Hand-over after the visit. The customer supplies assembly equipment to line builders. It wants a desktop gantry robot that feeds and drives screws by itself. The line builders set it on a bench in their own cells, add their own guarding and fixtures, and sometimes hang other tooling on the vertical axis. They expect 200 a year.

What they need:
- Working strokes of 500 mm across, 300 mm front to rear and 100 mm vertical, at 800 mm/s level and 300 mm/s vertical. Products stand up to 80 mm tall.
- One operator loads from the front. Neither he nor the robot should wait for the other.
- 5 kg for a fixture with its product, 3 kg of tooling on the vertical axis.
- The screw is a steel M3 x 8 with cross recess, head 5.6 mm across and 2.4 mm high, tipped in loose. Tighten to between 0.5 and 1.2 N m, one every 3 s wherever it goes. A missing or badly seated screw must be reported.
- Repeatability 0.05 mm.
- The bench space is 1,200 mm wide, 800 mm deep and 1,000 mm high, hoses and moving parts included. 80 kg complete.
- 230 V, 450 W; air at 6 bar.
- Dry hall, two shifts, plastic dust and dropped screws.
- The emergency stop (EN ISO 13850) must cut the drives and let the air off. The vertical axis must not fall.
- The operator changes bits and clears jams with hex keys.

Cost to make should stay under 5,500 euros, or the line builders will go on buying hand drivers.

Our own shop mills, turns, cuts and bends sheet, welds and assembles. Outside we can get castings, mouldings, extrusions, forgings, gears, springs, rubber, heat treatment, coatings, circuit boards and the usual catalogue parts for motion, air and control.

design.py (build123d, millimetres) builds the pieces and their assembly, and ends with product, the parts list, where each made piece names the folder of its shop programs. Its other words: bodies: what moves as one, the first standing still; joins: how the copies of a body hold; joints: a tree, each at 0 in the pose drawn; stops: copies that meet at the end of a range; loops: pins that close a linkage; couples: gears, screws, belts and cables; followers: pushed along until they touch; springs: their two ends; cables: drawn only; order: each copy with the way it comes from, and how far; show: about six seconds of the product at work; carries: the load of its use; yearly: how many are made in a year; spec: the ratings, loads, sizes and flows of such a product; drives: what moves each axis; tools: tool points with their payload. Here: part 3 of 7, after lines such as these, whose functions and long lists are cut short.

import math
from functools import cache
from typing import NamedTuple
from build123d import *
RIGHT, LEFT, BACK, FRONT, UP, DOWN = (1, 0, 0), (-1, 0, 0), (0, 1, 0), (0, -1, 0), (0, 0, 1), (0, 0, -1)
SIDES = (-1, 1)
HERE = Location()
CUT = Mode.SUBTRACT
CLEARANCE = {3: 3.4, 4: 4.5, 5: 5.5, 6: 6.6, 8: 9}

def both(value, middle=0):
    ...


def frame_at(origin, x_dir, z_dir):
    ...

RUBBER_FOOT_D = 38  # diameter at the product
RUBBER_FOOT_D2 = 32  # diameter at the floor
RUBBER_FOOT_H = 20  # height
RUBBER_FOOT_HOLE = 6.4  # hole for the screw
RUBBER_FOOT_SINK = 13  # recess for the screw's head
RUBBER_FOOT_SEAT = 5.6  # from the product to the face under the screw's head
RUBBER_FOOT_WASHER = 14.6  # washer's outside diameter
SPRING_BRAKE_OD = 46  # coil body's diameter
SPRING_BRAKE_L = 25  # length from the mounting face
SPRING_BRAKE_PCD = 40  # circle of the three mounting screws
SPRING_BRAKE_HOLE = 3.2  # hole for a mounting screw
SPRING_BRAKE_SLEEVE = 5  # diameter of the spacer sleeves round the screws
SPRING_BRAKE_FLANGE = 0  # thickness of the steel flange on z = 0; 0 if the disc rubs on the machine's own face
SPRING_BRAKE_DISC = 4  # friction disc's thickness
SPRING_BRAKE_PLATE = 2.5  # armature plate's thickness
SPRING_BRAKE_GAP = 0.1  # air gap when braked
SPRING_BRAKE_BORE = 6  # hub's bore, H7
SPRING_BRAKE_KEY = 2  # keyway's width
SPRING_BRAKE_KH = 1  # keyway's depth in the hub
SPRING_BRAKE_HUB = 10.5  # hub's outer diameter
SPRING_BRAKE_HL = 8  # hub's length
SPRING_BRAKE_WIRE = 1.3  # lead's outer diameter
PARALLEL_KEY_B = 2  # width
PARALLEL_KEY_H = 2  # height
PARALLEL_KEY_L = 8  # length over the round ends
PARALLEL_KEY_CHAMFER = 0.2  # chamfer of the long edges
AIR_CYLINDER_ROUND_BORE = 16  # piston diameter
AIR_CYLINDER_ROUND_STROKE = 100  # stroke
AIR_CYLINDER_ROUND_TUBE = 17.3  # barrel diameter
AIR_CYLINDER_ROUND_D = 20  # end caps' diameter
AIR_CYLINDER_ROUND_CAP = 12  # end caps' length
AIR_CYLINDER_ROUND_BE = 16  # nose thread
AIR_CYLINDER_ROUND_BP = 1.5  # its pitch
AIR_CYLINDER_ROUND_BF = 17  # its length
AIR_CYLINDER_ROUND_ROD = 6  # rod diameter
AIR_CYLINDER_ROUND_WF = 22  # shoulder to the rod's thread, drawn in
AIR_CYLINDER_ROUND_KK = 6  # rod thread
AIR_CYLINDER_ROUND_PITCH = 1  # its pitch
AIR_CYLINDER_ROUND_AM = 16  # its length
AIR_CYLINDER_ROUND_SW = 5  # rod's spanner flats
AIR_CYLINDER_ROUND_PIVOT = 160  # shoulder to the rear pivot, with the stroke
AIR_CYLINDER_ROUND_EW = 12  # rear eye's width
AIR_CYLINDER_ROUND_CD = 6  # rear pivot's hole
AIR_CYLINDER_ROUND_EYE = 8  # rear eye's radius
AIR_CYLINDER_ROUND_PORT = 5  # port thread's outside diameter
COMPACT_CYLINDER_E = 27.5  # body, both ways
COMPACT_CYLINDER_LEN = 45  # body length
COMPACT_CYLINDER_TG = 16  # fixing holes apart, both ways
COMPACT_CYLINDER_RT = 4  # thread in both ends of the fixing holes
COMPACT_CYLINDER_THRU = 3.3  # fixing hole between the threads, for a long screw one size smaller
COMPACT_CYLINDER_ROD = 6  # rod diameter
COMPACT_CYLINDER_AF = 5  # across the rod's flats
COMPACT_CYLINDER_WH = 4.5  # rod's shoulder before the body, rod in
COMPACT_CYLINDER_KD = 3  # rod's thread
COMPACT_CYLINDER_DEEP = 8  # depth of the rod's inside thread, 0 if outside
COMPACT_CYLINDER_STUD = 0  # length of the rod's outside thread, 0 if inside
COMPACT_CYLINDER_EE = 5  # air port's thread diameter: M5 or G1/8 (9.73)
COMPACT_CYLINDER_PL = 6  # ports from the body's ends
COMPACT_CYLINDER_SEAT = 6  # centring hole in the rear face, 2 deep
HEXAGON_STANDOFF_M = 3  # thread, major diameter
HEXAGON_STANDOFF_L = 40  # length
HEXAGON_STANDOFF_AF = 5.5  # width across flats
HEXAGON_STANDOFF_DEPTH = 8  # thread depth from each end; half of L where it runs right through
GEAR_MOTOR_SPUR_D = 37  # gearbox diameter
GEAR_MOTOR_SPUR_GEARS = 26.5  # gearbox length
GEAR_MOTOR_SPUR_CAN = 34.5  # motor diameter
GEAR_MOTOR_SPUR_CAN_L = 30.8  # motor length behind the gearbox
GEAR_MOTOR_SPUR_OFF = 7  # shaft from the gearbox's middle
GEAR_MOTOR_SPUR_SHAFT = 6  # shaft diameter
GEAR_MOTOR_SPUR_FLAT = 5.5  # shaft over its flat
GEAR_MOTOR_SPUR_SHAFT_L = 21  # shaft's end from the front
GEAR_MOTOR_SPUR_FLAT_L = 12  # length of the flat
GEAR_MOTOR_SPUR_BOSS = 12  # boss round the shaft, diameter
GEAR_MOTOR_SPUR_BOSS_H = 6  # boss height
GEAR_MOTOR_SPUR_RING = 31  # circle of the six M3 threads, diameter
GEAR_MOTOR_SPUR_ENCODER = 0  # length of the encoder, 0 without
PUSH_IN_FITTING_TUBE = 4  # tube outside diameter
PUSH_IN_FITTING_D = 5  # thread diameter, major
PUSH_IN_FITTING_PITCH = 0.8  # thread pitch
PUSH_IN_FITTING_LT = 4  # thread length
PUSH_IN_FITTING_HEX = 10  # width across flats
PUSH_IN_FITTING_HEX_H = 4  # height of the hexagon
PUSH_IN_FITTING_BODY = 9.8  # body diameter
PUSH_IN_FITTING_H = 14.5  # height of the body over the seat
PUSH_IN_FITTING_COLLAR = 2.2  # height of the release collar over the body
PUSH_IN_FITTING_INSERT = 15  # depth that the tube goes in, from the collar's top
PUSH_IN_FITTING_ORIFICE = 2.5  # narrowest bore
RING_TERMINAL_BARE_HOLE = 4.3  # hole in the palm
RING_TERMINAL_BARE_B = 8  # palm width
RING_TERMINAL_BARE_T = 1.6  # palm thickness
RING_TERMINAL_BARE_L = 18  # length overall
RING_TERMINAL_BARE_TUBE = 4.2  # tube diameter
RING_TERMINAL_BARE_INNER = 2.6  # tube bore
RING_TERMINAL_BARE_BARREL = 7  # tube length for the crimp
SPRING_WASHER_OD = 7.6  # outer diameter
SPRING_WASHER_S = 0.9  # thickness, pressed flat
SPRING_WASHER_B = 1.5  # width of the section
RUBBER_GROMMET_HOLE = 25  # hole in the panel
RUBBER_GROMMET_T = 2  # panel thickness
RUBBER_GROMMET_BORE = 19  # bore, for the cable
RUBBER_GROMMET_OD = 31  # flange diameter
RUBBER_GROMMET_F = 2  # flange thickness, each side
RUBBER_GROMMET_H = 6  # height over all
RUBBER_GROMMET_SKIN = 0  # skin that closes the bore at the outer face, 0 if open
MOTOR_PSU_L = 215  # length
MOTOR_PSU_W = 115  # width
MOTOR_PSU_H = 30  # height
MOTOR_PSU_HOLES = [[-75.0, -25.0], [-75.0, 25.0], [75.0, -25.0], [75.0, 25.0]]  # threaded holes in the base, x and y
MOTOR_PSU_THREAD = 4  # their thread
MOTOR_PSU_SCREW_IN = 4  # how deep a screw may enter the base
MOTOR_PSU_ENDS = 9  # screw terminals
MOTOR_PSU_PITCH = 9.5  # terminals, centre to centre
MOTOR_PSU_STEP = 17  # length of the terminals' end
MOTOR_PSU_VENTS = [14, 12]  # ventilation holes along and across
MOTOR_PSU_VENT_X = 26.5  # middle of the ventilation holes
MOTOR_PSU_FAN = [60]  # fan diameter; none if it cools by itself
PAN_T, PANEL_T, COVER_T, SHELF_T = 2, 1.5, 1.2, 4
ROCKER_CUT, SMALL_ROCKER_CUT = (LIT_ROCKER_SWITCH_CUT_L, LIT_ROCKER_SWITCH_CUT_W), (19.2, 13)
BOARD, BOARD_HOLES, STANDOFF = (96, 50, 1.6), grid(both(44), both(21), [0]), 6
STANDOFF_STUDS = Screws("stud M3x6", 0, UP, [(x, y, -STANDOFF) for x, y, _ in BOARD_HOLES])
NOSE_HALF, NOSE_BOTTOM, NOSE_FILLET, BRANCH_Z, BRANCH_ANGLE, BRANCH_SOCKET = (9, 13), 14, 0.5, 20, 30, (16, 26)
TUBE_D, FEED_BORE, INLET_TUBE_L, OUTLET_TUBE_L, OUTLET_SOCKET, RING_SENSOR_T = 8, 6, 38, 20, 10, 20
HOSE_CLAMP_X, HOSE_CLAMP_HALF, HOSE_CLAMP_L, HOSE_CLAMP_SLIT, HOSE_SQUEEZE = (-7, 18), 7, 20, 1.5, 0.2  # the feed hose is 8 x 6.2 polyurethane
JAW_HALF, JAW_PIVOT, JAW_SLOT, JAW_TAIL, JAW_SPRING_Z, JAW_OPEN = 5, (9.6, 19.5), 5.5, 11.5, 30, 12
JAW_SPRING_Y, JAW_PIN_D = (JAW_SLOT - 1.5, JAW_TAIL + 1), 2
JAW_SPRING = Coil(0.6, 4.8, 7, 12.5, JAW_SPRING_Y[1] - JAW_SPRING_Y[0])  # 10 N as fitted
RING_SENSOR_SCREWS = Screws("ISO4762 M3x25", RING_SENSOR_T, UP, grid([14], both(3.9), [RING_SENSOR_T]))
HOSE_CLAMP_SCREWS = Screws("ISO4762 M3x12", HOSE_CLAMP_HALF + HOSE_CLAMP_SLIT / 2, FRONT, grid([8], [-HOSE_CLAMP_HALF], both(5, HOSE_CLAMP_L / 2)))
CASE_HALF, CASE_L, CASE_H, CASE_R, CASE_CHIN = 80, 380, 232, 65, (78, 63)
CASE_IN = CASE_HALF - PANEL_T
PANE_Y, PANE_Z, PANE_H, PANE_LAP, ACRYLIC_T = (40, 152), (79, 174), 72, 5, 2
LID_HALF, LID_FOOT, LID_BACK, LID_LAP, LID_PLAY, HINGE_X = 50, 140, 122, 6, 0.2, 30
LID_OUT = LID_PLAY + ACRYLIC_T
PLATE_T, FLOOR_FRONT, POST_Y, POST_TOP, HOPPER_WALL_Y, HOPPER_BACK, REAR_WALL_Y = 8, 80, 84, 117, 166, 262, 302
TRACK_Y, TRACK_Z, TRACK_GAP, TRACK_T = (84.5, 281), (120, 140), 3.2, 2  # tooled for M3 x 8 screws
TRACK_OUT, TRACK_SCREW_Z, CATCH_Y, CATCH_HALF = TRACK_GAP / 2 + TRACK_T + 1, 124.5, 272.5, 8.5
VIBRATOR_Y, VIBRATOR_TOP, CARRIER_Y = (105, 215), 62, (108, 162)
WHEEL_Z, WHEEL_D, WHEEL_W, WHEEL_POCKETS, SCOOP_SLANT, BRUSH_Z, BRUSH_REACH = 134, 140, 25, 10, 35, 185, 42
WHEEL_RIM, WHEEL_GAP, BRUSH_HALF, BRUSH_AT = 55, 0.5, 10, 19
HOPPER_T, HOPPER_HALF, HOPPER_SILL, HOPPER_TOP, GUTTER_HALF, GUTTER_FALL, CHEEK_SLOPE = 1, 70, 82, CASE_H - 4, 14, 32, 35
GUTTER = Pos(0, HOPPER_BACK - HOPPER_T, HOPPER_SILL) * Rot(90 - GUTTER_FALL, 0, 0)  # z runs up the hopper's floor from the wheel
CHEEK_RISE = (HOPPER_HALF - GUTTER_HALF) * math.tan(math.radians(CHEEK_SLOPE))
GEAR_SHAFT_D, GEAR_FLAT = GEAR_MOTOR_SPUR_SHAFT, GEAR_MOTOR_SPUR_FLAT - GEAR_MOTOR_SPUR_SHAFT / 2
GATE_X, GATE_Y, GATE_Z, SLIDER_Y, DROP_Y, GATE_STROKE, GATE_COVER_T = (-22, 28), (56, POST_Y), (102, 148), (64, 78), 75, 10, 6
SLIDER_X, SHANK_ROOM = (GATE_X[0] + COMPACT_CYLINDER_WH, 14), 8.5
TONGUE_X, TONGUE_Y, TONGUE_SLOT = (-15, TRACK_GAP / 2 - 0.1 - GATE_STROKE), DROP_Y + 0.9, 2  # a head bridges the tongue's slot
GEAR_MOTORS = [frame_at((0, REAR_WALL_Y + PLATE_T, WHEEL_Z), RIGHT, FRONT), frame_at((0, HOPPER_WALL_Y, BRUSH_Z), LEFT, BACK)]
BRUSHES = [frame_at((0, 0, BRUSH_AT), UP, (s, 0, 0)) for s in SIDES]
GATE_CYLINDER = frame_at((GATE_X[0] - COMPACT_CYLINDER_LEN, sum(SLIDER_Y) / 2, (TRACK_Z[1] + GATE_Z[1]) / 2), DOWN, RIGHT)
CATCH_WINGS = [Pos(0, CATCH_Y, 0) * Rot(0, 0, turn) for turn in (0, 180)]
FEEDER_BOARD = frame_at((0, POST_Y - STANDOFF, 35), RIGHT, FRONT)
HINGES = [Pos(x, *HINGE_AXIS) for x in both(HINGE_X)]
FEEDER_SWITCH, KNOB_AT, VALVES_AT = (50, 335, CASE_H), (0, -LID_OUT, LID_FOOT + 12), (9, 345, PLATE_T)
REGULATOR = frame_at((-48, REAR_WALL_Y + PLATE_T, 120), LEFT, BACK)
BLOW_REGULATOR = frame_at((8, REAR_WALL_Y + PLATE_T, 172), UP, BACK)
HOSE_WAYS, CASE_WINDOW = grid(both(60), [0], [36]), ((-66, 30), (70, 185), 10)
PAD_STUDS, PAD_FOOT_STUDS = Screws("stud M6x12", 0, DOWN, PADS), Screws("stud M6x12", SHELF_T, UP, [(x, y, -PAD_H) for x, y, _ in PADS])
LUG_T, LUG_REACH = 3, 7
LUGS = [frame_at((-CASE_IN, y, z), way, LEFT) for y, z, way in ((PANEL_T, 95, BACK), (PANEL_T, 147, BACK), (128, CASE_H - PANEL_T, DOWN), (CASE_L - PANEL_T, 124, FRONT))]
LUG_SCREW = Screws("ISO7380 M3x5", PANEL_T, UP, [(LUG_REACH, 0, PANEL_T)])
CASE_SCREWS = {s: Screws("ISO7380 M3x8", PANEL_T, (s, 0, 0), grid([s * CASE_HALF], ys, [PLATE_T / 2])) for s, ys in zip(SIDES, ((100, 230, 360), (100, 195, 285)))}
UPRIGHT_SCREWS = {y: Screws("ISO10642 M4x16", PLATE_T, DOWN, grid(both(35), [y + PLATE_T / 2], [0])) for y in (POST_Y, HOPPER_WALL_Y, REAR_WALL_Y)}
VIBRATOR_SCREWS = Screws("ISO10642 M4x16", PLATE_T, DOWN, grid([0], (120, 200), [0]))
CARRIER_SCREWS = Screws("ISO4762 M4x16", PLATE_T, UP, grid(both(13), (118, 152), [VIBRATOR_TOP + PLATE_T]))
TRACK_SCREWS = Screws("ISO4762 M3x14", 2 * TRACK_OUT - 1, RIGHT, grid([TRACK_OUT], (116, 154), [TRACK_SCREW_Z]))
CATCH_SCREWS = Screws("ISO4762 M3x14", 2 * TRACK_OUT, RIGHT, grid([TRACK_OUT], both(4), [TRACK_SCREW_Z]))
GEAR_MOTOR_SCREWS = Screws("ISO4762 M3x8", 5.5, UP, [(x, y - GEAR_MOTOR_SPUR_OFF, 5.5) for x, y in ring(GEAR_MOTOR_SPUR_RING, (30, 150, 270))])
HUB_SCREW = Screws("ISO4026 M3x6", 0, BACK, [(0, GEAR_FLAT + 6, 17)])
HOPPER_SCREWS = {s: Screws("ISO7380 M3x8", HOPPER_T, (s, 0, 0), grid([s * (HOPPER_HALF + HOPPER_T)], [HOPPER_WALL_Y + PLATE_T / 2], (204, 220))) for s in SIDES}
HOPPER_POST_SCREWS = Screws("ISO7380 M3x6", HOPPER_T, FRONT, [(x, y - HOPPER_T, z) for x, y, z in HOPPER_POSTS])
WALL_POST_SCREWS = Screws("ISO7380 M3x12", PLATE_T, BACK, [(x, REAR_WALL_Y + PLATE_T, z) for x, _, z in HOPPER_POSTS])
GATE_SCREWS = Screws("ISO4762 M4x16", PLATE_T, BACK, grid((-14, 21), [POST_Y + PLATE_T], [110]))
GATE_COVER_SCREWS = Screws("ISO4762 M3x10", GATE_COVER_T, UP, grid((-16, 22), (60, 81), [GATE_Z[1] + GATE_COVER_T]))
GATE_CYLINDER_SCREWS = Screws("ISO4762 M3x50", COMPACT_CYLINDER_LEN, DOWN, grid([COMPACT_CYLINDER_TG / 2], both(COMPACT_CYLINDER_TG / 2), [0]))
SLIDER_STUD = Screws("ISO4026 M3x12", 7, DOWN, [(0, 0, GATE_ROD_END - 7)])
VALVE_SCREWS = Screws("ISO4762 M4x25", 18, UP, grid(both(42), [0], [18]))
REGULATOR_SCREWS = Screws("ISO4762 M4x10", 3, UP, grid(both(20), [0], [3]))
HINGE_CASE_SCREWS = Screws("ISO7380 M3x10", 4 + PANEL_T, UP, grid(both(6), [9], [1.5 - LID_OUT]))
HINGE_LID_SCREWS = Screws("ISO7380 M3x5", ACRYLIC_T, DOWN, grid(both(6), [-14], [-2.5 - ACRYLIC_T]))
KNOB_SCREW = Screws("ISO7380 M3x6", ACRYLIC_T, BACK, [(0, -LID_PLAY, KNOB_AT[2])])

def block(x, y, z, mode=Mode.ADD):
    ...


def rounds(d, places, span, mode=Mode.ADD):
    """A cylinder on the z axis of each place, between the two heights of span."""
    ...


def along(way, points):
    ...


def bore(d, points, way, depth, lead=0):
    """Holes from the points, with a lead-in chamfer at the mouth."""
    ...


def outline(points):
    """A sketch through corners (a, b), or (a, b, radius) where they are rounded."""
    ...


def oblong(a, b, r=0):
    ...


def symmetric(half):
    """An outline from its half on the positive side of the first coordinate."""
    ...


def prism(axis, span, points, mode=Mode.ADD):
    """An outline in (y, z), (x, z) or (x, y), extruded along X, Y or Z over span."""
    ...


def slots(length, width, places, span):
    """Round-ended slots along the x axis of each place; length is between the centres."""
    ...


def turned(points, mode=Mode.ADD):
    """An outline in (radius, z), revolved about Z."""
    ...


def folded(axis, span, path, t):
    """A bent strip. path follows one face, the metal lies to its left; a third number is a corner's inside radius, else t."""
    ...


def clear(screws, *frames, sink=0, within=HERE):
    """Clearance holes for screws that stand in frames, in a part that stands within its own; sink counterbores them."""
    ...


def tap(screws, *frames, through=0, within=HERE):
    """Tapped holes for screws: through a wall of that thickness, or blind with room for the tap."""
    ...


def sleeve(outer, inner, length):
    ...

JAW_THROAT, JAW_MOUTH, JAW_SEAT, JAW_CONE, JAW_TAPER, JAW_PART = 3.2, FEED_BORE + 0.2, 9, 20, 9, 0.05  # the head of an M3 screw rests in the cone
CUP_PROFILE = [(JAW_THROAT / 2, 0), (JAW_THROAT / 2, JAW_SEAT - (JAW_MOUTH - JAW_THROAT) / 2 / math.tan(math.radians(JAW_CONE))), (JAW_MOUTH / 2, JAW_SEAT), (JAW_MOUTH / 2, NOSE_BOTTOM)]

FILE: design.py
def make_jaw():
    with BuildPart() as part:  # it closes with its shoulder on the nose's underside, just short of the other jaw
        prism("X", both(JAW_HALF), [(JAW_PART, 0), (3.5, 0), (14, 17, 4), (14, 34), (JAW_TAIL, 34), (JAW_TAIL, 24, 2.2), (7.2, 22, 1), (7.2, NOSE_BOTTOM, 1.6), (JAW_PART, NOSE_BOTTOM)])
        for s in SIDES:
            prism("Y", (0, 14), [(s * 3, 0), (s * JAW_HALF, 0), (s * JAW_HALF, JAW_TAPER)], CUT)
        turned([(0, 0), *CUP_PROFILE, (0, NOSE_BOTTOM)], CUT)
        bore(JAW_PIN_D + 0.1, [(-JAW_HALF, *JAW_PIVOT)], RIGHT, 2 * JAW_HALF)  # the spring takes up this play
        bore(JAW_SPRING.outer + 0.4, [(0, JAW_TAIL, JAW_SPRING_Z)], BACK, JAW_SPRING_Y[1] - JAW_TAIL)
    return part.part


def make_inlet_tube():
    return sleeve(TUBE_D, FEED_BORE, INLET_TUBE_L)


def make_outlet_tube():
    return sleeve(TUBE_D, FEED_BORE, OUTLET_TUBE_L)


def make_hose_clamp():
    with BuildPart() as part:  # steel tube and feed hose meet in its middle
        prism("Z", (0, HOSE_CLAMP_L), [(x, y, 6 if x < 0 else 1) for x, y, _ in oblong(HOSE_CLAMP_X, both(HOSE_CLAMP_HALF))])
        bore(TUBE_D - HOSE_SQUEEZE, [(0, 0, HOSE_CLAMP_L)], DOWN, HOSE_CLAMP_L, lead=0.6)
        bore(TUBE_D, [(0, 0, 0)], UP, HOSE_CLAMP_L / 2, lead=0.3)
        clear(HOSE_CLAMP_SCREWS)
        tap(HOSE_CLAMP_SCREWS, through=HOSE_CLAMP_HALF)
        tap(RING_SENSOR_SCREWS, Pos(0, 0, HOSE_CLAMP_L))
        block((0, HOSE_CLAMP_X[1]), both(HOSE_CLAMP_SLIT / 2), (0, HOSE_CLAMP_L), CUT)
    return part.part


# ---- Feeder
def feeder_side(s):
    span = (s * CASE_IN, s * CASE_HALF)
    with BuildPart() as part:
        prism("X", span, [(CASE_CHIN[0], 0), (CASE_L, 0), (CASE_L, CASE_H, 2 * PANEL_T), (0, CASE_H, CASE_R), (0, CASE_CHIN[1])])
        clear(CASE_SCREWS[s])
        if s < 0:  # this side comes off, to clear a jam
            clear(LUG_SCREW, *LUGS)
            for z in PANE_Z:
                prism("X", span, oblong(PANE_Y, both(PANE_H / 2, z), 3), CUT)
    return part.part


def make_feeder_left_side():
    return feeder_side(-1)


def make_feeder_right_side():
    return feeder_side(1)

def make_feeder_shell():
    top = (CASE_H - PANEL_T, CASE_H)
    with BuildPart() as part:
        folded("X", both(CASE_IN), [(CASE_L, 0), (CASE_L, CASE_H), (0, CASE_H, CASE_R - PANEL_T), (0, CASE_CHIN[1])], PANEL_T)
        block(both(LID_HALF - LID_LAP), (0, LID_BACK - LID_LAP), (LID_FOOT + LID_LAP, CASE_H), CUT)
        prism("Z", top, oblong(both(70), (HOPPER_WALL_Y + PLATE_T, HOPPER_BACK - 1), 3), CUT)
        prism("Z", top, oblong(both(SMALL_ROCKER_CUT[0] / 2, FEEDER_SWITCH[0]), both(SMALL_ROCKER_CUT[1] / 2, FEEDER_SWITCH[1]), 1), CUT)
        prism("Y", (CASE_L - PANEL_T, CASE_L), oblong(*CASE_WINDOW), CUT)  # the regulators' inlet, knobs, gauge and bowl
        clear(HINGE_CASE_SCREWS, *HINGES)
    return part.part


def make_case_lug():
    with BuildPart() as part:
        prism("Z", (-LUG_T, 0), [(0, -6), (LUG_REACH + 5, -6, 3), (LUG_REACH + 5, 6, 3), (0, 6)])
        tap(LUG_SCREW, through=LUG_T)
    return part.part


def make_feeder_lid():
    top = CASE_H + LID_OUT
    with BuildPart() as part:
        folded("X", both(LID_HALF), [(LID_BACK, top), (-LID_OUT, top, CASE_R + LID_PLAY), (-LID_OUT, LID_FOOT)], ACRYLIC_T)
        clear(HINGE_LID_SCREWS, *HINGES)
        clear(KNOB_SCREW)
    return part.part


def make_feeder_pane():
    with BuildPart() as part:
        prism("X", (0, ACRYLIC_T), oblong((PANE_Y[0] - PANE_LAP, PANE_Y[1] + PANE_LAP), both(PANE_H / 2 + PANE_LAP), 4))
    return part.part


def make_feeder_floor():
    with BuildPart() as part:
        block(both(CASE_IN), (FLOOR_FRONT, CASE_L - 4), (0, PLATE_T))
        for screws in (*UPRIGHT_SCREWS.values(), VIBRATOR_SCREWS):
            clear(screws)
        tap(PAD_STUDS, through=PLATE_T)
        tap(VALVE_SCREWS, Pos(VALVES_AT), through=PLATE_T)
        for screws in CASE_SCREWS.values():
            tap(screws)
    return part.part


def make_escapement_post():
    with BuildPart() as part:
        prism("Y", (POST_Y, POST_Y + PLATE_T), symmetric([(50, PLATE_T), (50, 70, 4), (30, POST_TOP, 4)]))
        slots(3, CLEARANCE[4], [frame_at(p, UP, FRONT) for p in GATE_SCREWS.points], (0, PLATE_T))  # the escapement is set level with the track
        tap(STANDOFF_STUDS, FEEDER_BOARD, through=PLATE_T)
        tap(UPRIGHT_SCREWS[POST_Y])
    return part.part


def feeder_wall_holes(y, motor):
    rounds(GEAR_MOTOR_SPUR_BOSS + 0.3, [motor], (0, PLATE_T), CUT)  # pilots the gear motor's boss
    clear(GEAR_MOTOR_SCREWS, motor, sink=3)
    bore(22, [(x, y, z) for x, _, z in HOSE_WAYS], BACK, PLATE_T)
    tap(UPRIGHT_SCREWS[y])


def make_hopper_wall():
    span = (HOPPER_WALL_Y, HOPPER_WALL_Y + PLATE_T)
    with BuildPart() as part:
        prism("Y", span, symmetric([(26, VIBRATOR_TOP + 5, 6.5), (26, PLATE_T), (CASE_IN - 0.5, PLATE_T), (CASE_IN - 0.5, 56, 4), (HOPPER_HALF, 64, 6.5), (HOPPER_HALF, CASE_H - 3, 1)]))
        prism("Y", span, oblong(both(6), (TRACK_Z[0] - 2, TRACK_Z[1] + 7), 3.2), CUT)
        feeder_wall_holes(HOPPER_WALL_Y, GEAR_MOTORS[1])
        for screws in HOPPER_SCREWS.values():
            tap(screws)
    return part.part


def make_wheel_wall():
    with BuildPart() as part:
        prism("Y", (REAR_WALL_Y, REAR_WALL_Y + PLATE_T), symmetric([(75, PLATE_T), (75, 208, 4)]))
        feeder_wall_holes(REAR_WALL_Y, GEAR_MOTORS[0])
        clear(WALL_POST_SCREWS)
        tap(REGULATOR_SCREWS, REGULATOR, BLOW_REGULATOR, through=PLATE_T)
    return part.part


def make_hopper():
    """A trough with upright sides, whose cheeks and gutter fall to the wheel's mouth. Two ears lap the hopper wall."""
    front, back, ear = HOPPER_WALL_Y + PLATE_T + 1, HOPPER_BACK - HOPPER_T, 196
    with BuildPart() as hollow:
        section = outline(symmetric([(GUTTER_HALF, 0, HOPPER_T), (HOPPER_HALF, CHEEK_RISE, HOPPER_T), (HOPPER_HALF, CASE_H)]))
        extrude(GUTTER * section, CASE_H, both=True)
        prism("X", both(CASE_HALF), [(back, 0), (back, HOPPER_TOP), (HOPPER_WALL_Y, HOPPER_TOP), (HOPPER_WALL_Y, ear), (front, ear), (front, 0)], Mode.INTERSECT)
    lining = [face for face in hollow.faces() if abs(face.normal_at().dot(Plane(GUTTER).z_dir)) < 1e-6]
    under_track = (TRACK_Z[0] - 1.5 - HOPPER_SILL) / math.sin(math.radians(GUTTER_FALL))
    with BuildPart() as part:
        thicken(lining, HOPPER_T)
        with Locations(GUTTER * Pos(0, 0, under_track)):  # the track shakes freely in a slot that no screw passes
            Box(2 * TRACK_OUT, 4 * HOPPER_T, CASE_H, align=(Align.CENTER, Align.CENTER, Align.MIN), mode=CUT)
        for screws in HOPPER_SCREWS.values():
            clear(screws)
    return part.part


def make_hopper_back():
    """It shuts the wheel's scoops all round; the window's sill follows the trough."""
    span, eaves = (HOPPER_BACK - HOPPER_T, HOPPER_BACK), HOPPER_SILL + CHEEK_RISE / math.cos(math.radians(GUTTER_FALL))
    with BuildPart() as part:
        prism("Y", span, oblong(both(WHEEL_D / 2 + 4), (WHEEL_Z - WHEEL_D / 2 - 4, HOPPER_TOP), 2))
        with BuildPart(mode=CUT):
            prism("Y", span, symmetric([(GUTTER_HALF, HOPPER_SILL), (HOPPER_HALF, eaves), (HOPPER_HALF, HOPPER_TOP)]))
            rounds(2 * WHEEL_RIM - 2, along(BACK, [(0, 0, WHEEL_Z)]), span, Mode.INTERSECT)
        clear(HOPPER_POST_SCREWS)
    return part.part


def make_lifting_wheel():
    back = REAR_WALL_Y + PLATE_T - HOPPER_BACK - WHEEL_GAP - WHEEL_W
    span = (back + 4, back + WHEEL_W)
    scoops = [Rot(0, 0, turn) * Pos(WHEEL_RIM - 2, 0, 0) * Rot(0, 0, -SCOOP_SLANT) * Pos(5, 0, 0) for turn in range(0, 360, 360 // WHEEL_POCKETS)]
    with BuildPart() as part:
        rounds(WHEEL_D, [HERE], (back, span[1]))
        rounds(18, [HERE], (12, back))
        rounds(2 * WHEEL_RIM, [HERE], span, CUT)
        slots(10, 11, scoops, span)  # slanted back, so that they tip their screws out over the track
        rounds(GEAR_SHAFT_D + 0.05, [HERE], (12, span[0]), CUT)
        bore(3, [(0, 9, HUB_SCREW.points[0][2])], FRONT, 9)
    return part.part


BRUSH_HUB_PROFILE = [(GEAR_SHAFT_D / 2 + 0.025, 11), (8.5, 11), (9, 11.5), (9, 25), (GEAR_SHAFT_D / 2 + 0.025, 25)]


def make_brush_hub():
    z = HUB_SCREW.points[0][2]
    with BuildPart() as part:
        turned(BRUSH_HUB_PROFILE)
        bore(3, [(0, 9, z)], FRONT, 9)
        rounds(4.1, BRUSHES, (0, 9), CUT)
    return part.part


def make_track_carrier():
    foot = VIBRATOR_TOP + PLATE_T
    with BuildPart() as part:  # its tongue spaces the two track plates
        prism("Y", CARRIER_Y, symmetric([(19, VIBRATOR_TOP), (19, foot), (6, foot), (6, TRACK_Z[0]), (TRACK_GAP / 2, TRACK_Z[0]), (TRACK_GAP / 2, 129)]))
        clear(CARRIER_SCREWS)
        clear(TRACK_SCREWS)
    return part.part


def make_track_plate():
    with BuildPart() as part:
        block(both(TRACK_T / 2), TRACK_Y, TRACK_Z)
        clear(TRACK_SCREWS)
        clear(CATCH_SCREWS, CATCH_WINGS[0])
    return part.part


TRACK_SPACER_PROFILE = oblong((1.6, 3), (0, TRACK_GAP))


def make_track_spacer():
    with BuildPart() as part:
        turned(TRACK_SPACER_PROFILE)
    return part.part


def make_catch_wing():
    knee, spread = TRACK_Z[1] + 2, 18
    with BuildPart() as part:  # a pair of them funnels the falling screws onto the track
        folded("Y", both(CATCH_HALF), [(TRACK_OUT, TRACK_Z[0]), (TRACK_OUT, knee), (TRACK_OUT + spread, knee + spread)], 1)
        clear(CATCH_SCREWS)
    return part.part


def make_hold_down_strip():
    top = TRACK_Z[1] + 4
    with BuildPart() as part:
        folded("Y", (TRACK_Y[0] + 1, HOPPER_WALL_Y + PLATE_T), [(TRACK_OUT, TRACK_Z[0] + 0.8), (TRACK_OUT, top), (-4, top)], 1)
        slots(1.2, CLEARANCE[3], [frame_at(p, UP, LEFT) for p in TRACK_SCREWS.points], (0, 1))  # it is set to the height of the heads
    return part.part


def make_escapement_body():
    floor = TRACK_Z[1]
    heads, shanks = (floor, GATE_Z[1]), (floor - SHANK_ROOM, floor)
    with BuildPart() as part:
        block(GATE_X, GATE_Y, GATE_Z)
        prism("Z", heads, oblong((SLIDER_X[0], SLIDER_X[1] + GATE_STROKE), SLIDER_Y, 1.6), CUT)  # its ends stop the slider
        block((GATE_X[0], SLIDER_X[0]), both(3.3, sum(SLIDER_Y) / 2), heads, CUT)  # the piston rod's way
        block(both(3.2), (SLIDER_Y[1], GATE_Y[1]), heads, CUT)  # the heads come in here
        slots(12, TRACK_GAP, [Pos(0, DROP_Y + 6, 0) * Rot(0, 0, 90)], shanks)  # the shanks hang in this slot
        slots(GATE_STROKE, TRACK_GAP, [Pos(GATE_STROKE / 2, DROP_Y, 0)], shanks)  # it turns to one side only, so the other carries the head throughout
        slots(-TONGUE_X[0], TONGUE_SLOT, [Pos(TONGUE_X[0] / 2, TONGUE_Y, 0)], shanks)
        bore(FEED_BORE + 0.2, [(GATE_STROKE, DROP_Y, floor)], DOWN, floor - GATE_Z[0])
        bore(TUBE_D + 0.1, [(GATE_STROKE, DROP_Y, GATE_Z[0])], UP, OUTLET_SOCKET)
        tap(GATE_SCREWS)
        tap(GATE_COVER_SCREWS)
        tap(GATE_CYLINDER_SCREWS, GATE_CYLINDER)
    return part.part


def make_escapement_slider():
    span = (TRACK_Z[1] + 0.05, GATE_Z[1] - 0.05)
    with BuildPart() as part:
        prism("Z", span, oblong(SLIDER_X, (SLIDER_Y[0] + 0.05, SLIDER_Y[1] - 0.05), 2))
        block(TONGUE_X, both(TONGUE_SLOT / 2 - 0.1, TONGUE_Y), (TRACK_Z[1] - SHANK_ROOM + 0.2, span[0]))  # shuts the shanks' slot while the air blows
        slots(8, 6.2, [Pos(0, DROP_Y + 4, 0) * Rot(0, 0, 90)], span)  # takes one head
        tap(SLIDER_STUD, GATE_CYLINDER)
    return part.part


def make_escapement_cover():
    top = GATE_Z[1] + GATE_COVER_T
    with BuildPart() as part:
        block(GATE_X, GATE_Y, (GATE_Z[1], top))
        clear(GATE_COVER_SCREWS)
        bore(5, [(GATE_STROKE, DROP_Y, top)], DOWN, GATE_COVER_T)  # M5 port for the blow air
    return part.part


def make_output_board():
    with BuildPart() as part:
        block(both(BOARD[0] / 2), both(BOARD[1] / 2), (0, BOARD[2]))
        bore(3.2, BOARD_HOLES, UP, BOARD[2])
    return part.part


# ---- Units as sold
def make_rubber_foot_foot():
    with BuildPart() as foot:
        with Locations((0, 0, -RUBBER_FOOT_H / 2)):
            Cone(RUBBER_FOOT_D2 / 2, RUBBER_FOOT_D / 2, RUBBER_FOOT_H)
        fillet(foot.edges().group_by(Axis.Z)[0], 0.08 * RUBBER_FOOT_H + 0.3)
        with Locations((0, 0, -RUBBER_FOOT_H / 2)):
            Cylinder(RUBBER_FOOT_HOLE / 2, RUBBER_FOOT_H, mode=Mode.SUBTRACT)
        with Locations((0, 0, -(RUBBER_FOOT_H + RUBBER_FOOT_SEAT) / 2)):
            Cylinder(RUBBER_FOOT_SINK / 2, RUBBER_FOOT_H - RUBBER_FOOT_SEAT, mode=Mode.SUBTRACT)
        with Locations((0, 0, 0.5 - RUBBER_FOOT_SEAT)):
            Cylinder(RUBBER_FOOT_WASHER / 2, 1, mode=Mode.SUBTRACT)  # the washer, moulded in
    return foot.part


def make_rubber_foot_washer():
    with BuildPart() as washer:
        with Locations((0, 0, 0.5 - RUBBER_FOOT_SEAT)):
            Cylinder(RUBBER_FOOT_WASHER / 2, 1)
            Cylinder(RUBBER_FOOT_HOLE / 2, 1, mode=Mode.SUBTRACT)
    return washer.part


def spring_brake_helper(d, low, high):
    """Upright round bars where the three screws pass."""
    with BuildPart() as bars:
        with Locations(*[(SPRING_BRAKE_PCD / 2 * math.cos(math.radians(a)), SPRING_BRAKE_PCD / 2 * math.sin(math.radians(a)), (low + high) / 2) for a in (90, 210, 330)]):
            Cylinder(d / 2, high - low)
    return bars.part


def make_spring_brake_body():
    low = SPRING_BRAKE_FLANGE + SPRING_BRAKE_DISC + SPRING_BRAKE_PLATE + SPRING_BRAKE_GAP
    with BuildPart() as body:
        with Locations((0, 0, (low + SPRING_BRAKE_L) / 2)):
            Cylinder(SPRING_BRAKE_OD / 2, SPRING_BRAKE_L - low)
        chamfer(body.edges().group_by(Axis.Z)[-1], 0.01 * SPRING_BRAKE_OD)
        with Locations((0, 0, SPRING_BRAKE_L)):
            Cylinder(SPRING_BRAKE_PCD * 0.36, 1.6, mode=Mode.SUBTRACT)  # shallow recess on the back
        add(spring_brake_helper(SPRING_BRAKE_SLEEVE, 0, low + 1))
        if SPRING_BRAKE_FLANGE:
            with Locations((0, 0, SPRING_BRAKE_FLANGE / 2)):
                Cylinder(SPRING_BRAKE_OD / 2, SPRING_BRAKE_FLANGE)
        with Locations((0, 0, SPRING_BRAKE_L / 2)):
            Cylinder(SPRING_BRAKE_HUB / 2 + 0.5, SPRING_BRAKE_L, mode=Mode.SUBTRACT)
        add(spring_brake_helper(SPRING_BRAKE_HOLE, 0, SPRING_BRAKE_L), mode=Mode.SUBTRACT)
        with Locations((0, -SPRING_BRAKE_OD / 2, low + 0.3 * (SPRING_BRAKE_L - low))):
            Box(2 * SPRING_BRAKE_WIRE + 1, 6, SPRING_BRAKE_WIRE + 1, mode=Mode.SUBTRACT)  # where the leads come out
    return body.part


def make_spring_brake_plate():
    low = SPRING_BRAKE_FLANGE + SPRING_BRAKE_DISC
    with BuildPart() as plate:
        with Locations((0, 0, low + SPRING_BRAKE_PLATE / 2)):
            Cylinder(SPRING_BRAKE_OD / 2 - 0.5, SPRING_BRAKE_PLATE)
            Cylinder(SPRING_BRAKE_HUB / 2 + 0.5, SPRING_BRAKE_PLATE, mode=Mode.SUBTRACT)
        add(spring_brake_helper(SPRING_BRAKE_SLEEVE + 0.4, low, low + SPRING_BRAKE_PLATE), mode=Mode.SUBTRACT)  # it slides on the sleeves
    return plate.part


def make_spring_brake_rotor():
    with BuildPart() as rotor:
        with Locations((0, 0, SPRING_BRAKE_FLANGE + SPRING_BRAKE_DISC / 2)):
            Cylinder((SPRING_BRAKE_PCD - SPRING_BRAKE_SLEEVE) / 2 - 1, SPRING_BRAKE_DISC)
        with Locations((0, 0, SPRING_BRAKE_FLANGE + SPRING_BRAKE_HL / 2)):
            Cylinder(SPRING_BRAKE_HUB / 2, SPRING_BRAKE_HL)
            Cylinder(SPRING_BRAKE_BORE / 2, SPRING_BRAKE_HL, mode=Mode.SUBTRACT)
            Box(SPRING_BRAKE_KEY, SPRING_BRAKE_BORE / 2 + SPRING_BRAKE_KH, SPRING_BRAKE_HL, align=(Align.CENTER, Align.MIN, Align.CENTER), mode=Mode.SUBTRACT)
    return rotor.part


def make_spring_brake_leads():
    low = SPRING_BRAKE_FLANGE + SPRING_BRAKE_DISC + SPRING_BRAKE_PLATE + SPRING_BRAKE_GAP
    with BuildPart() as leads:  # the first 15 mm of about 300
        with Locations(*[Location((x, -SPRING_BRAKE_OD / 2 - 6, low + 0.3 * (SPRING_BRAKE_L - low)), (90, 0, 0)) for x in (-0.55 * SPRING_BRAKE_WIRE, 0.55 * SPRING_BRAKE_WIRE)]):
            Cylinder(SPRING_BRAKE_WIRE / 2, 17.5)
    return leads.part


def make_parallel_key_key():
    with BuildPart() as key:
        with BuildSketch():
            SlotOverall(PARALLEL_KEY_L, PARALLEL_KEY_B)
        extrude(amount=PARALLEL_KEY_H)
        chamfer(key.faces().sort_by(Axis.Z)[0].edges() + key.faces().sort_by(Axis.Z)[-1].edges(), PARALLEL_KEY_CHAMFER)
    return key.part


def make_air_cylinder_round_body():
    end = AIR_CYLINDER_ROUND_EYE - AIR_CYLINDER_ROUND_PIVOT  # rear cap's face
    with BuildPart() as body:
        with Locations((0, 0, -AIR_CYLINDER_ROUND_CAP / 2), (0, 0, end + AIR_CYLINDER_ROUND_CAP / 2)):
            Cylinder(AIR_CYLINDER_ROUND_D / 2, AIR_CYLINDER_ROUND_CAP)
        chamfer(body.edges(), 0.5)
        with Locations((0, 0, end / 2)):
            Cylinder(AIR_CYLINDER_ROUND_TUBE / 2, -end - AIR_CYLINDER_ROUND_CAP)
        with Locations((0, 0, -AIR_CYLINDER_ROUND_CAP + 1), (0, 0, end + AIR_CYLINDER_ROUND_CAP - 1)):
            Cylinder(AIR_CYLINDER_ROUND_TUBE / 2 + 0.5, 4)  # barrel rolled into the caps
        with Locations((0, 0, AIR_CYLINDER_ROUND_BF / 2)):
            Cylinder(AIR_CYLINDER_ROUND_BE / 2, AIR_CYLINDER_ROUND_BF)
        chamfer(body.edges().group_by(Axis.Z)[-1], AIR_CYLINDER_ROUND_BP * 0.6)
        with Locations((0, 0, end - AIR_CYLINDER_ROUND_EYE / 2)):
            Box(AIR_CYLINDER_ROUND_EW, 2 * AIR_CYLINDER_ROUND_EYE, AIR_CYLINDER_ROUND_EYE)
        with Locations(Location((0, 0, -AIR_CYLINDER_ROUND_PIVOT), (0, 90, 0))):
            Cylinder(AIR_CYLINDER_ROUND_EYE, AIR_CYLINDER_ROUND_EW)
            Cylinder(AIR_CYLINDER_ROUND_CD / 2, 2 * AIR_CYLINDER_ROUND_EW, mode=Mode.SUBTRACT)
        with Locations((0, 0, end / 2)):
            Cylinder(AIR_CYLINDER_ROUND_BORE / 2, -end - 2 * AIR_CYLINDER_ROUND_CAP, mode=Mode.SUBTRACT)
        with Locations((0, 0, AIR_CYLINDER_ROUND_BF - AIR_CYLINDER_ROUND_CAP)):
            Cylinder(AIR_CYLINDER_ROUND_ROD / 2 + 0.1, 2 * AIR_CYLINDER_ROUND_BF, mode=Mode.SUBTRACT)
        with Locations(Location((0, AIR_CYLINDER_ROUND_D / 2, -AIR_CYLINDER_ROUND_CAP / 2), (90, 0, 0)), Location((0, AIR_CYLINDER_ROUND_D / 2, end + AIR_CYLINDER_ROUND_CAP / 2), (90, 0, 0))):
            Cylinder(AIR_CYLINDER_ROUND_PORT / 2, 10, mode=Mode.SUBTRACT)
    return body.part


def make_air_cylinder_round_rod():
    low = AIR_CYLINDER_ROUND_EYE - AIR_CYLINDER_ROUND_PIVOT + AIR_CYLINDER_ROUND_CAP + 0.1
    with BuildPart() as rod:
        with Locations((0, 0, low)):
            Cylinder(AIR_CYLINDER_ROUND_BORE / 2 - 0.1, -AIR_CYLINDER_ROUND_CAP - AIR_CYLINDER_ROUND_STROKE - low - 0.1, align=(Align.CENTER, Align.CENTER, Align.MIN))  # piston
            Cylinder(AIR_CYLINDER_ROUND_ROD / 2, AIR_CYLINDER_ROUND_WF - low, align=(Align.CENTER, Align.CENTER, Align.MIN))
        flat = AIR_CYLINDER_ROUND_WF - AIR_CYLINDER_ROUND_BF - 0.5
        with Locations((AIR_CYLINDER_ROUND_SW, 0, AIR_CYLINDER_ROUND_WF - flat / 2), (-AIR_CYLINDER_ROUND_SW, 0, AIR_CYLINDER_ROUND_WF - flat / 2)):
            Box(AIR_CYLINDER_ROUND_SW, AIR_CYLINDER_ROUND_ROD, flat, mode=Mode.SUBTRACT)  # spanner flats
        with Locations((0, 0, AIR_CYLINDER_ROUND_WF + AIR_CYLINDER_ROUND_AM / 2)):
            Cylinder(AIR_CYLINDER_ROUND_KK / 2, AIR_CYLINDER_ROUND_AM)
        chamfer(rod.edges().group_by(Axis.Z)[-1], AIR_CYLINDER_ROUND_PITCH * 0.6)
    return rod.part


def make_compact_cylinder_body():
    cap, half = 2 * COMPACT_CYLINDER_PL, COMPACT_CYLINDER_E / 2
    corners = [(x, y) for x in (-COMPACT_CYLINDER_TG / 2, COMPACT_CYLINDER_TG / 2) for y in (-COMPACT_CYLINDER_TG / 2, COMPACT_CYLINDER_TG / 2)]
    low, high = (Align.CENTER, Align.CENTER, Align.MIN), (Align.CENTER, Align.CENTER, Align.MAX)
    with BuildPart() as body:
        for z, side, height in ((0, COMPACT_CYLINDER_E, cap), (cap, COMPACT_CYLINDER_E - 0.6, COMPACT_CYLINDER_LEN - 2 * cap), (COMPACT_CYLINDER_LEN - cap, COMPACT_CYLINDER_E, cap)):  # cap, barrel, cap
            with BuildSketch(Plane.XY.offset(z)):
                RectangleRounded(side, side, 0.1 * COMPACT_CYLINDER_E)
            extrude(amount=height)
        with BuildSketch(Plane.XY.offset(cap)):  # T-grooves for sensors, on three sides of the barrel
            with Locations((half - 1, 0), (1 - half, 0)):
                Rectangle(3, 5.2)
            with Locations((half - 3.4, 0), (3.4 - half, 0)):
                Rectangle(2.2, 6.4)
            with Locations((0, half - 1)):
                Rectangle(5.2, 3)
            with Locations((0, half - 3.4)):
                Rectangle(6.4, 2.2)
        extrude(amount=COMPACT_CYLINDER_LEN - 2 * cap, mode=Mode.SUBTRACT)
        with Locations(*[(x, y, 0) for x, y in corners]):
            Cylinder(COMPACT_CYLINDER_THRU / 2, COMPACT_CYLINDER_LEN, align=low, mode=Mode.SUBTRACT)
            Cylinder(COMPACT_CYLINDER_RT / 2, 2 * COMPACT_CYLINDER_RT, align=low, mode=Mode.SUBTRACT)
        with Locations(*[(x, y, COMPACT_CYLINDER_LEN) for x, y in corners]):
            Cylinder(COMPACT_CYLINDER_RT / 2, 2 * COMPACT_CYLINDER_RT, align=high, mode=Mode.SUBTRACT)
        with Locations(*[Location((0, -half, z), (90, 0, 0)) for z in (COMPACT_CYLINDER_PL, COMPACT_CYLINDER_LEN - COMPACT_CYLINDER_PL)]):
            Cylinder(COMPACT_CYLINDER_EE / 2, 4.5 if COMPACT_CYLINDER_EE == 5 else 7.5, align=high, mode=Mode.SUBTRACT)  # air ports
        Cylinder(COMPACT_CYLINDER_SEAT / 2, 2, align=low, mode=Mode.SUBTRACT)
        with Locations((0, 0, COMPACT_CYLINDER_LEN)):
            Cylinder(COMPACT_CYLINDER_ROD / 2 + 0.1, COMPACT_CYLINDER_LEN - cap, align=high, mode=Mode.SUBTRACT)
            Cylinder(COMPACT_CYLINDER_ROD / 2 + 2, 1, align=high, mode=Mode.SUBTRACT)  # the rod seal's seat
    return body.part


def make_compact_cylinder_rod():
    top = COMPACT_CYLINDER_LEN + COMPACT_CYLINDER_WH
    low, high = (Align.CENTER, Align.CENTER, Align.MIN), (Align.CENTER, Align.CENTER, Align.MAX)
    with BuildPart() as rod:
        with Locations((0, 0, top)):
            Cylinder(COMPACT_CYLINDER_ROD / 2, top - 2 * COMPACT_CYLINDER_PL - 0.5, align=high)
        chamfer(rod.faces().sort_by(Axis.Z)[-1].edges(), 0.5)
        with Locations((COMPACT_CYLINDER_AF / 2 + 5, 0, top), (-COMPACT_CYLINDER_AF / 2 - 5, 0, top)):
            Box(10, COMPACT_CYLINDER_ROD, COMPACT_CYLINDER_WH - 1, align=high, mode=Mode.SUBTRACT)  # flats for a spanner
        with Locations((0, 0, top)):
            if COMPACT_CYLINDER_STUD:
                Cylinder(COMPACT_CYLINDER_KD / 2, COMPACT_CYLINDER_STUD, align=low)
            else:
                Cylinder(COMPACT_CYLINDER_KD / 2, COMPACT_CYLINDER_DEEP, align=high, mode=Mode.SUBTRACT)
    return rod.part


def make_hexagon_standoff_standoff():
    up = (Align.CENTER, Align.CENTER, Align.MIN)
    with BuildPart() as standoff:
        Cylinder(0.59 * HEXAGON_STANDOFF_AF, HEXAGON_STANDOFF_L, align=up)
        chamfer(standoff.edges().filter_by(GeomType.CIRCLE), 0.08 * HEXAGON_STANDOFF_AF)  # turned ends, which cut the hexagon's corners
        with BuildSketch():
            RegularPolygon(HEXAGON_STANDOFF_AF / 2, 6, major_radius=False, rotation=30)
        extrude(amount=HEXAGON_STANDOFF_L, mode=Mode.INTERSECT)
        with Locations((0, 0, 0), (0, 0, HEXAGON_STANDOFF_L - HEXAGON_STANDOFF_DEPTH)):
            Cylinder(HEXAGON_STANDOFF_M / 2, HEXAGON_STANDOFF_DEPTH, align=up, mode=Mode.SUBTRACT)  # threads, at their major diameter
    return standoff.part


def make_gear_motor_spur_motor():
    end = -GEAR_MOTOR_SPUR_GEARS - GEAR_MOTOR_SPUR_CAN_L
    top = Align.CENTER, Align.CENTER, Align.MAX
    with BuildPart() as motor:
        with Locations((0, -GEAR_MOTOR_SPUR_OFF, 0)):
            Cylinder(GEAR_MOTOR_SPUR_D / 2, 3, align=top)  # front plate
            Cylinder(GEAR_MOTOR_SPUR_D / 2 - 0.3, GEAR_MOTOR_SPUR_GEARS, align=top)
            with Locations((0, 0, 1 - GEAR_MOTOR_SPUR_GEARS)):
                Cylinder(GEAR_MOTOR_SPUR_D / 2, 1, align=top)
            with Locations((0, 0, -GEAR_MOTOR_SPUR_GEARS)):
                Cylinder(GEAR_MOTOR_SPUR_CAN / 2, GEAR_MOTOR_SPUR_CAN_L, align=top)
            with PolarLocations(GEAR_MOTOR_SPUR_RING / 2, 6, 30):
                Cylinder(1.5, 6, mode=Mode.SUBTRACT)
        fillet(motor.edges().filter_by(GeomType.CIRCLE).group_by(Axis.Z)[0], 2)
        Cylinder(GEAR_MOTOR_SPUR_BOSS / 2, GEAR_MOTOR_SPUR_BOSS_H, align=(Align.CENTER, Align.CENTER, Align.MIN))
        Cylinder(GEAR_MOTOR_SPUR_SHAFT / 2 + 0.03, 2 * GEAR_MOTOR_SPUR_BOSS_H, mode=Mode.SUBTRACT)
        with Locations((0, -GEAR_MOTOR_SPUR_OFF, end)):
            Cylinder(5, 2.5, align=top)  # rear bearing
        with Locations((-11, -GEAR_MOTOR_SPUR_OFF, end), (11, -GEAR_MOTOR_SPUR_OFF, end)):
            Box(0.5, 3, 6, align=top)  # terminals
        if GEAR_MOTOR_SPUR_ENCODER:
            with Locations((0, -GEAR_MOTOR_SPUR_OFF, end - 2.5)):
                Cylinder(GEAR_MOTOR_SPUR_CAN / 2 - 1, 1.6, align=top)  # its board, on the rear bearing and terminals
                Cylinder(7, GEAR_MOTOR_SPUR_ENCODER - 2.5, align=top)  # magnet on the motor's rear shaft
                with Locations((0, -11, 0)):
                    Box(15, 6, 7, align=top)  # plug for six wires
    return motor.part


def make_gear_motor_spur_shaft():
    with BuildPart() as shaft:
        with Locations((0, 0, -GEAR_MOTOR_SPUR_BOSS_H + 0.1)):
            Cylinder(GEAR_MOTOR_SPUR_SHAFT / 2, GEAR_MOTOR_SPUR_SHAFT_L + GEAR_MOTOR_SPUR_BOSS_H - 0.1, align=(Align.CENTER, Align.CENTER, Align.MIN))
        chamfer(shaft.edges().group_by(Axis.Z)[-1], 0.5)
        with Locations((0, GEAR_MOTOR_SPUR_FLAT - GEAR_MOTOR_SPUR_SHAFT / 2, GEAR_MOTOR_SPUR_SHAFT_L - GEAR_MOTOR_SPUR_FLAT_L)):
            Box(GEAR_MOTOR_SPUR_SHAFT, GEAR_MOTOR_SPUR_SHAFT, GEAR_MOTOR_SPUR_FLAT_L, align=(Align.CENTER, Align.MIN, Align.MIN), mode=Mode.SUBTRACT)
    return shaft.part


def make_push_in_fitting_body():
    up, down = (Align.CENTER, Align.CENTER, Align.MIN), (Align.CENTER, Align.CENTER, Align.MAX)
    with BuildPart() as body:
        Cylinder(PUSH_IN_FITTING_BODY / 2, PUSH_IN_FITTING_H, align=up)
        chamfer(body.faces().sort_by(Axis.Z)[-1].edges(), 0.6)
        with BuildSketch():
            RegularPolygon(PUSH_IN_FITTING_HEX / 2, 6, major_radius=False)
        extrude(amount=PUSH_IN_FITTING_HEX_H)
        Cylinder(PUSH_IN_FITTING_D / 2, PUSH_IN_FITTING_LT, align=down)
        chamfer(body.faces().sort_by(Axis.Z)[0].edges(), PUSH_IN_FITTING_PITCH * 0.6)
        Cylinder(PUSH_IN_FITTING_ORIFICE / 2, 2 * PUSH_IN_FITTING_H + 2 * PUSH_IN_FITTING_LT, mode=Mode.SUBTRACT)
        with Locations((0, 0, PUSH_IN_FITTING_H)):
            Cylinder(PUSH_IN_FITTING_TUBE / 2 + 0.1, PUSH_IN_FITTING_INSERT - PUSH_IN_FITTING_COLLAR, align=down, mode=Mode.SUBTRACT)  # the tube stops here
            Cylinder(PUSH_IN_FITTING_TUBE / 2 + 1, 6, align=down, mode=Mode.SUBTRACT)  # room for the collar's sleeve
    return body.part


def make_push_in_fitting_collar():
    up = (Align.CENTER, Align.CENTER, Align.MIN)
    with BuildPart() as collar:
        with Locations((0, 0, PUSH_IN_FITTING_H - 4.5)):
            Cylinder(PUSH_IN_FITTING_TUBE / 2 + 0.95, 4.5 + PUSH_IN_FITTING_COLLAR, align=up)
        with Locations((0, 0, PUSH_IN_FITTING_H + 1.1)):
            Cylinder(PUSH_IN_FITTING_TUBE / 2 + 2, PUSH_IN_FITTING_COLLAR - 1.1, align=up)
        chamfer(collar.faces().sort_by(Axis.Z)[-1].edges(), 0.3)
        with Locations((0, 0, PUSH_IN_FITTING_H)):
            Cylinder(PUSH_IN_FITTING_TUBE / 2 + 0.1, 20, mode=Mode.SUBTRACT)
    return collar.part

def make_ring_terminal_bare_lug():
    end = RING_TERMINAL_BARE_L - RING_TERMINAL_BARE_B / 2
    with BuildPart() as lug:
        with BuildSketch():
            Circle(RING_TERMINAL_BARE_B / 2)
            with Locations((RING_TERMINAL_BARE_B / 4, 0)):
                Rectangle(RING_TERMINAL_BARE_B / 2 + 0.2, RING_TERMINAL_BARE_B)
            Circle(RING_TERMINAL_BARE_HOLE / 2, mode=Mode.SUBTRACT)
        extrude(amount=RING_TERMINAL_BARE_T)
        with BuildSketch(Plane.YZ.offset(RING_TERMINAL_BARE_B / 2)):  # the flat palm opens into the tube
            with Locations((0, RING_TERMINAL_BARE_T / 2)):
                RectangleRounded(RING_TERMINAL_BARE_B, RING_TERMINAL_BARE_T, 0.2 * RING_TERMINAL_BARE_T)
        with BuildSketch(Plane.YZ.offset(end - RING_TERMINAL_BARE_BARREL)):
            with Locations((0, RING_TERMINAL_BARE_TUBE / 2)):
                RectangleRounded(RING_TERMINAL_BARE_TUBE, RING_TERMINAL_BARE_TUBE, RING_TERMINAL_BARE_TUBE / 2 - 0.02)  # as good as round
        loft()
        with BuildSketch(Plane.YZ.offset(end - RING_TERMINAL_BARE_BARREL)):
            with Locations((0, RING_TERMINAL_BARE_TUBE / 2)):
                Circle(RING_TERMINAL_BARE_TUBE / 2)
        extrude(amount=RING_TERMINAL_BARE_BARREL)
        with BuildSketch(Plane.YZ.offset(end)):
            with Locations((0, RING_TERMINAL_BARE_TUBE / 2)):
                Circle(RING_TERMINAL_BARE_INNER / 2)
        extrude(amount=-RING_TERMINAL_BARE_BARREL, mode=Mode.SUBTRACT)
        with Locations((end - RING_TERMINAL_BARE_BARREL + 1.3, 0, RING_TERMINAL_BARE_TUBE)):
            Cylinder(0.8, RING_TERMINAL_BARE_TUBE, mode=Mode.SUBTRACT)  # to see that the wire is home
    return lug.part


def make_spring_washer_washer():
    with BuildPart() as washer:
        Cylinder(SPRING_WASHER_OD / 2, SPRING_WASHER_S, align=(Align.CENTER, Align.CENTER, Align.MIN))
        Cylinder(SPRING_WASHER_OD / 2 - SPRING_WASHER_B, 3 * SPRING_WASHER_S, mode=Mode.SUBTRACT)
        with Locations(Location((SPRING_WASHER_OD / 2, 0, SPRING_WASHER_S / 2), (30, 0, 0))):  # the slanting split
            Box(SPRING_WASHER_OD / 2, 0.12 * SPRING_WASHER_B + 0.1, 4 * SPRING_WASHER_S, mode=Mode.SUBTRACT)
    return washer.part


def make_rubber_grommet_grommet():
    with BuildPart() as grommet:
        with Locations((0, 0, RUBBER_GROMMET_F / 2), (0, 0, -RUBBER_GROMMET_T - RUBBER_GROMMET_F / 2)):
            Cylinder(RUBBER_GROMMET_OD / 2, RUBBER_GROMMET_F)
        fillet(grommet.edges(), 0.4 * RUBBER_GROMMET_F)
        with Locations((0, 0, -RUBBER_GROMMET_T / 2)):
            Cylinder(RUBBER_GROMMET_HOLE / 2, RUBBER_GROMMET_T)  # the groove that the panel sits in
        with Locations((0, 0, RUBBER_GROMMET_F - RUBBER_GROMMET_SKIN)):
            Cylinder(RUBBER_GROMMET_BORE / 2, RUBBER_GROMMET_H - RUBBER_GROMMET_SKIN, align=(Align.CENTER, Align.CENTER, Align.MAX), mode=Mode.SUBTRACT)
        rims = grommet.edges().filter_by(GeomType.CIRCLE).filter_by(lambda e: abs(e.radius - RUBBER_GROMMET_BORE / 2) < 0.01).sort_by(Axis.Z)
        fillet(rims[:1] if RUBBER_GROMMET_SKIN else rims, 0.2 * RUBBER_GROMMET_F)
    return grommet.part


def make_motor_psu_supply():
    edge = MOTOR_PSU_L / 2 - MOTOR_PSU_STEP  # the cover ends here, the terminals begin
    side = -MOTOR_PSU_W / 2 + 3 + MOTOR_PSU_ENDS * MOTOR_PSU_PITCH / 2  # middle of the terminals
    low = Align.CENTER, Align.CENTER, Align.MIN
    with BuildPart() as supply:
        with Locations((-MOTOR_PSU_STEP / 2, 0, 0)):
            Box(MOTOR_PSU_L - MOTOR_PSU_STEP, MOTOR_PSU_W, MOTOR_PSU_H, align=low)
        Box(MOTOR_PSU_L, MOTOR_PSU_W, 1.5, align=low)
        with Locations((edge + MOTOR_PSU_STEP / 2 - 1, side, 0)):
            Box(MOTOR_PSU_STEP - 2, MOTOR_PSU_ENDS * MOTOR_PSU_PITCH + 1.5, MOTOR_PSU_H - 13, align=low)
        with Locations(*[(edge + MOTOR_PSU_STEP / 2 - 1, side + (k - MOTOR_PSU_ENDS / 2) * MOTOR_PSU_PITCH, 0) for k in range(MOTOR_PSU_ENDS + 1)]):
            Box(MOTOR_PSU_STEP - 2, 1.5, MOTOR_PSU_H - 5, align=low)
        with Locations(*[(edge + MOTOR_PSU_STEP / 2, side + (k + 0.5 - MOTOR_PSU_ENDS / 2) * MOTOR_PSU_PITCH, MOTOR_PSU_H - 13) for k in range(MOTOR_PSU_ENDS)]):
            Cylinder(MOTOR_PSU_PITCH * 0.35, 2.5, align=low)  # terminal screws
        with Locations(*[(edge + MOTOR_PSU_STEP / 2, side + (k + 0.5 - MOTOR_PSU_ENDS / 2) * MOTOR_PSU_PITCH, MOTOR_PSU_H - 10.5) for k in range(MOTOR_PSU_ENDS)]):
            Box(MOTOR_PSU_PITCH * 0.6, 1, 1.6, mode=Mode.SUBTRACT)
        with Locations(Location((edge, MOTOR_PSU_W / 2 - 5, MOTOR_PSU_H / 2), (0, 90, 0))):
            Cylinder(2.5, 4, align=low)  # trims the output voltage
        with Locations((MOTOR_PSU_VENT_X, 0, MOTOR_PSU_H)):
            with GridLocations(8, 8, *MOTOR_PSU_VENTS):
                Cylinder(2.5, 2, mode=Mode.SUBTRACT)
        for fan in MOTOR_PSU_FAN:
            with BuildSketch(Plane.XY.offset(MOTOR_PSU_H)):
                with Locations((-MOTOR_PSU_L / 2 + fan / 2 + 8, 0)):
                    for r in (1, 0.78, 0.56):
                        Circle(r * fan / 2)
                        Circle(r * fan / 2 - 4, mode=Mode.SUBTRACT)
                    Rectangle(fan, 3, mode=Mode.SUBTRACT)
                    Rectangle(3, fan, mode=Mode.SUBTRACT)
            extrude(amount=-1, mode=Mode.SUBTRACT)
        with Locations(*[(x, y, 0) for x, y in MOTOR_PSU_HOLES]):
            Cylinder(MOTOR_PSU_THREAD / 2, MOTOR_PSU_SCREW_IN, align=low, mode=Mode.SUBTRACT)
    return supply.part


def make_motor_psu_terminal_cover():
    edge = MOTOR_PSU_L / 2 - MOTOR_PSU_STEP
    with BuildPart() as cover:
        with Locations((edge + 0.3, -MOTOR_PSU_W / 2 + 3 + MOTOR_PSU_ENDS * MOTOR_PSU_PITCH / 2, MOTOR_PSU_H - 0.5)):
            Box(MOTOR_PSU_STEP - 0.3, MOTOR_PSU_ENDS * MOTOR_PSU_PITCH + 1.5, 1.2, align=(Align.MIN, Align.CENTER, Align.MAX))
        with Locations((MOTOR_PSU_L / 2, -MOTOR_PSU_W / 2 + 3 + MOTOR_PSU_ENDS * MOTOR_PSU_PITCH / 2, MOTOR_PSU_H - 0.5)):
            Box(1.2, MOTOR_PSU_ENDS * MOTOR_PSU_PITCH + 1.5, 7, align=(Align.MAX, Align.CENTER, Align.MAX))
    return cover.part
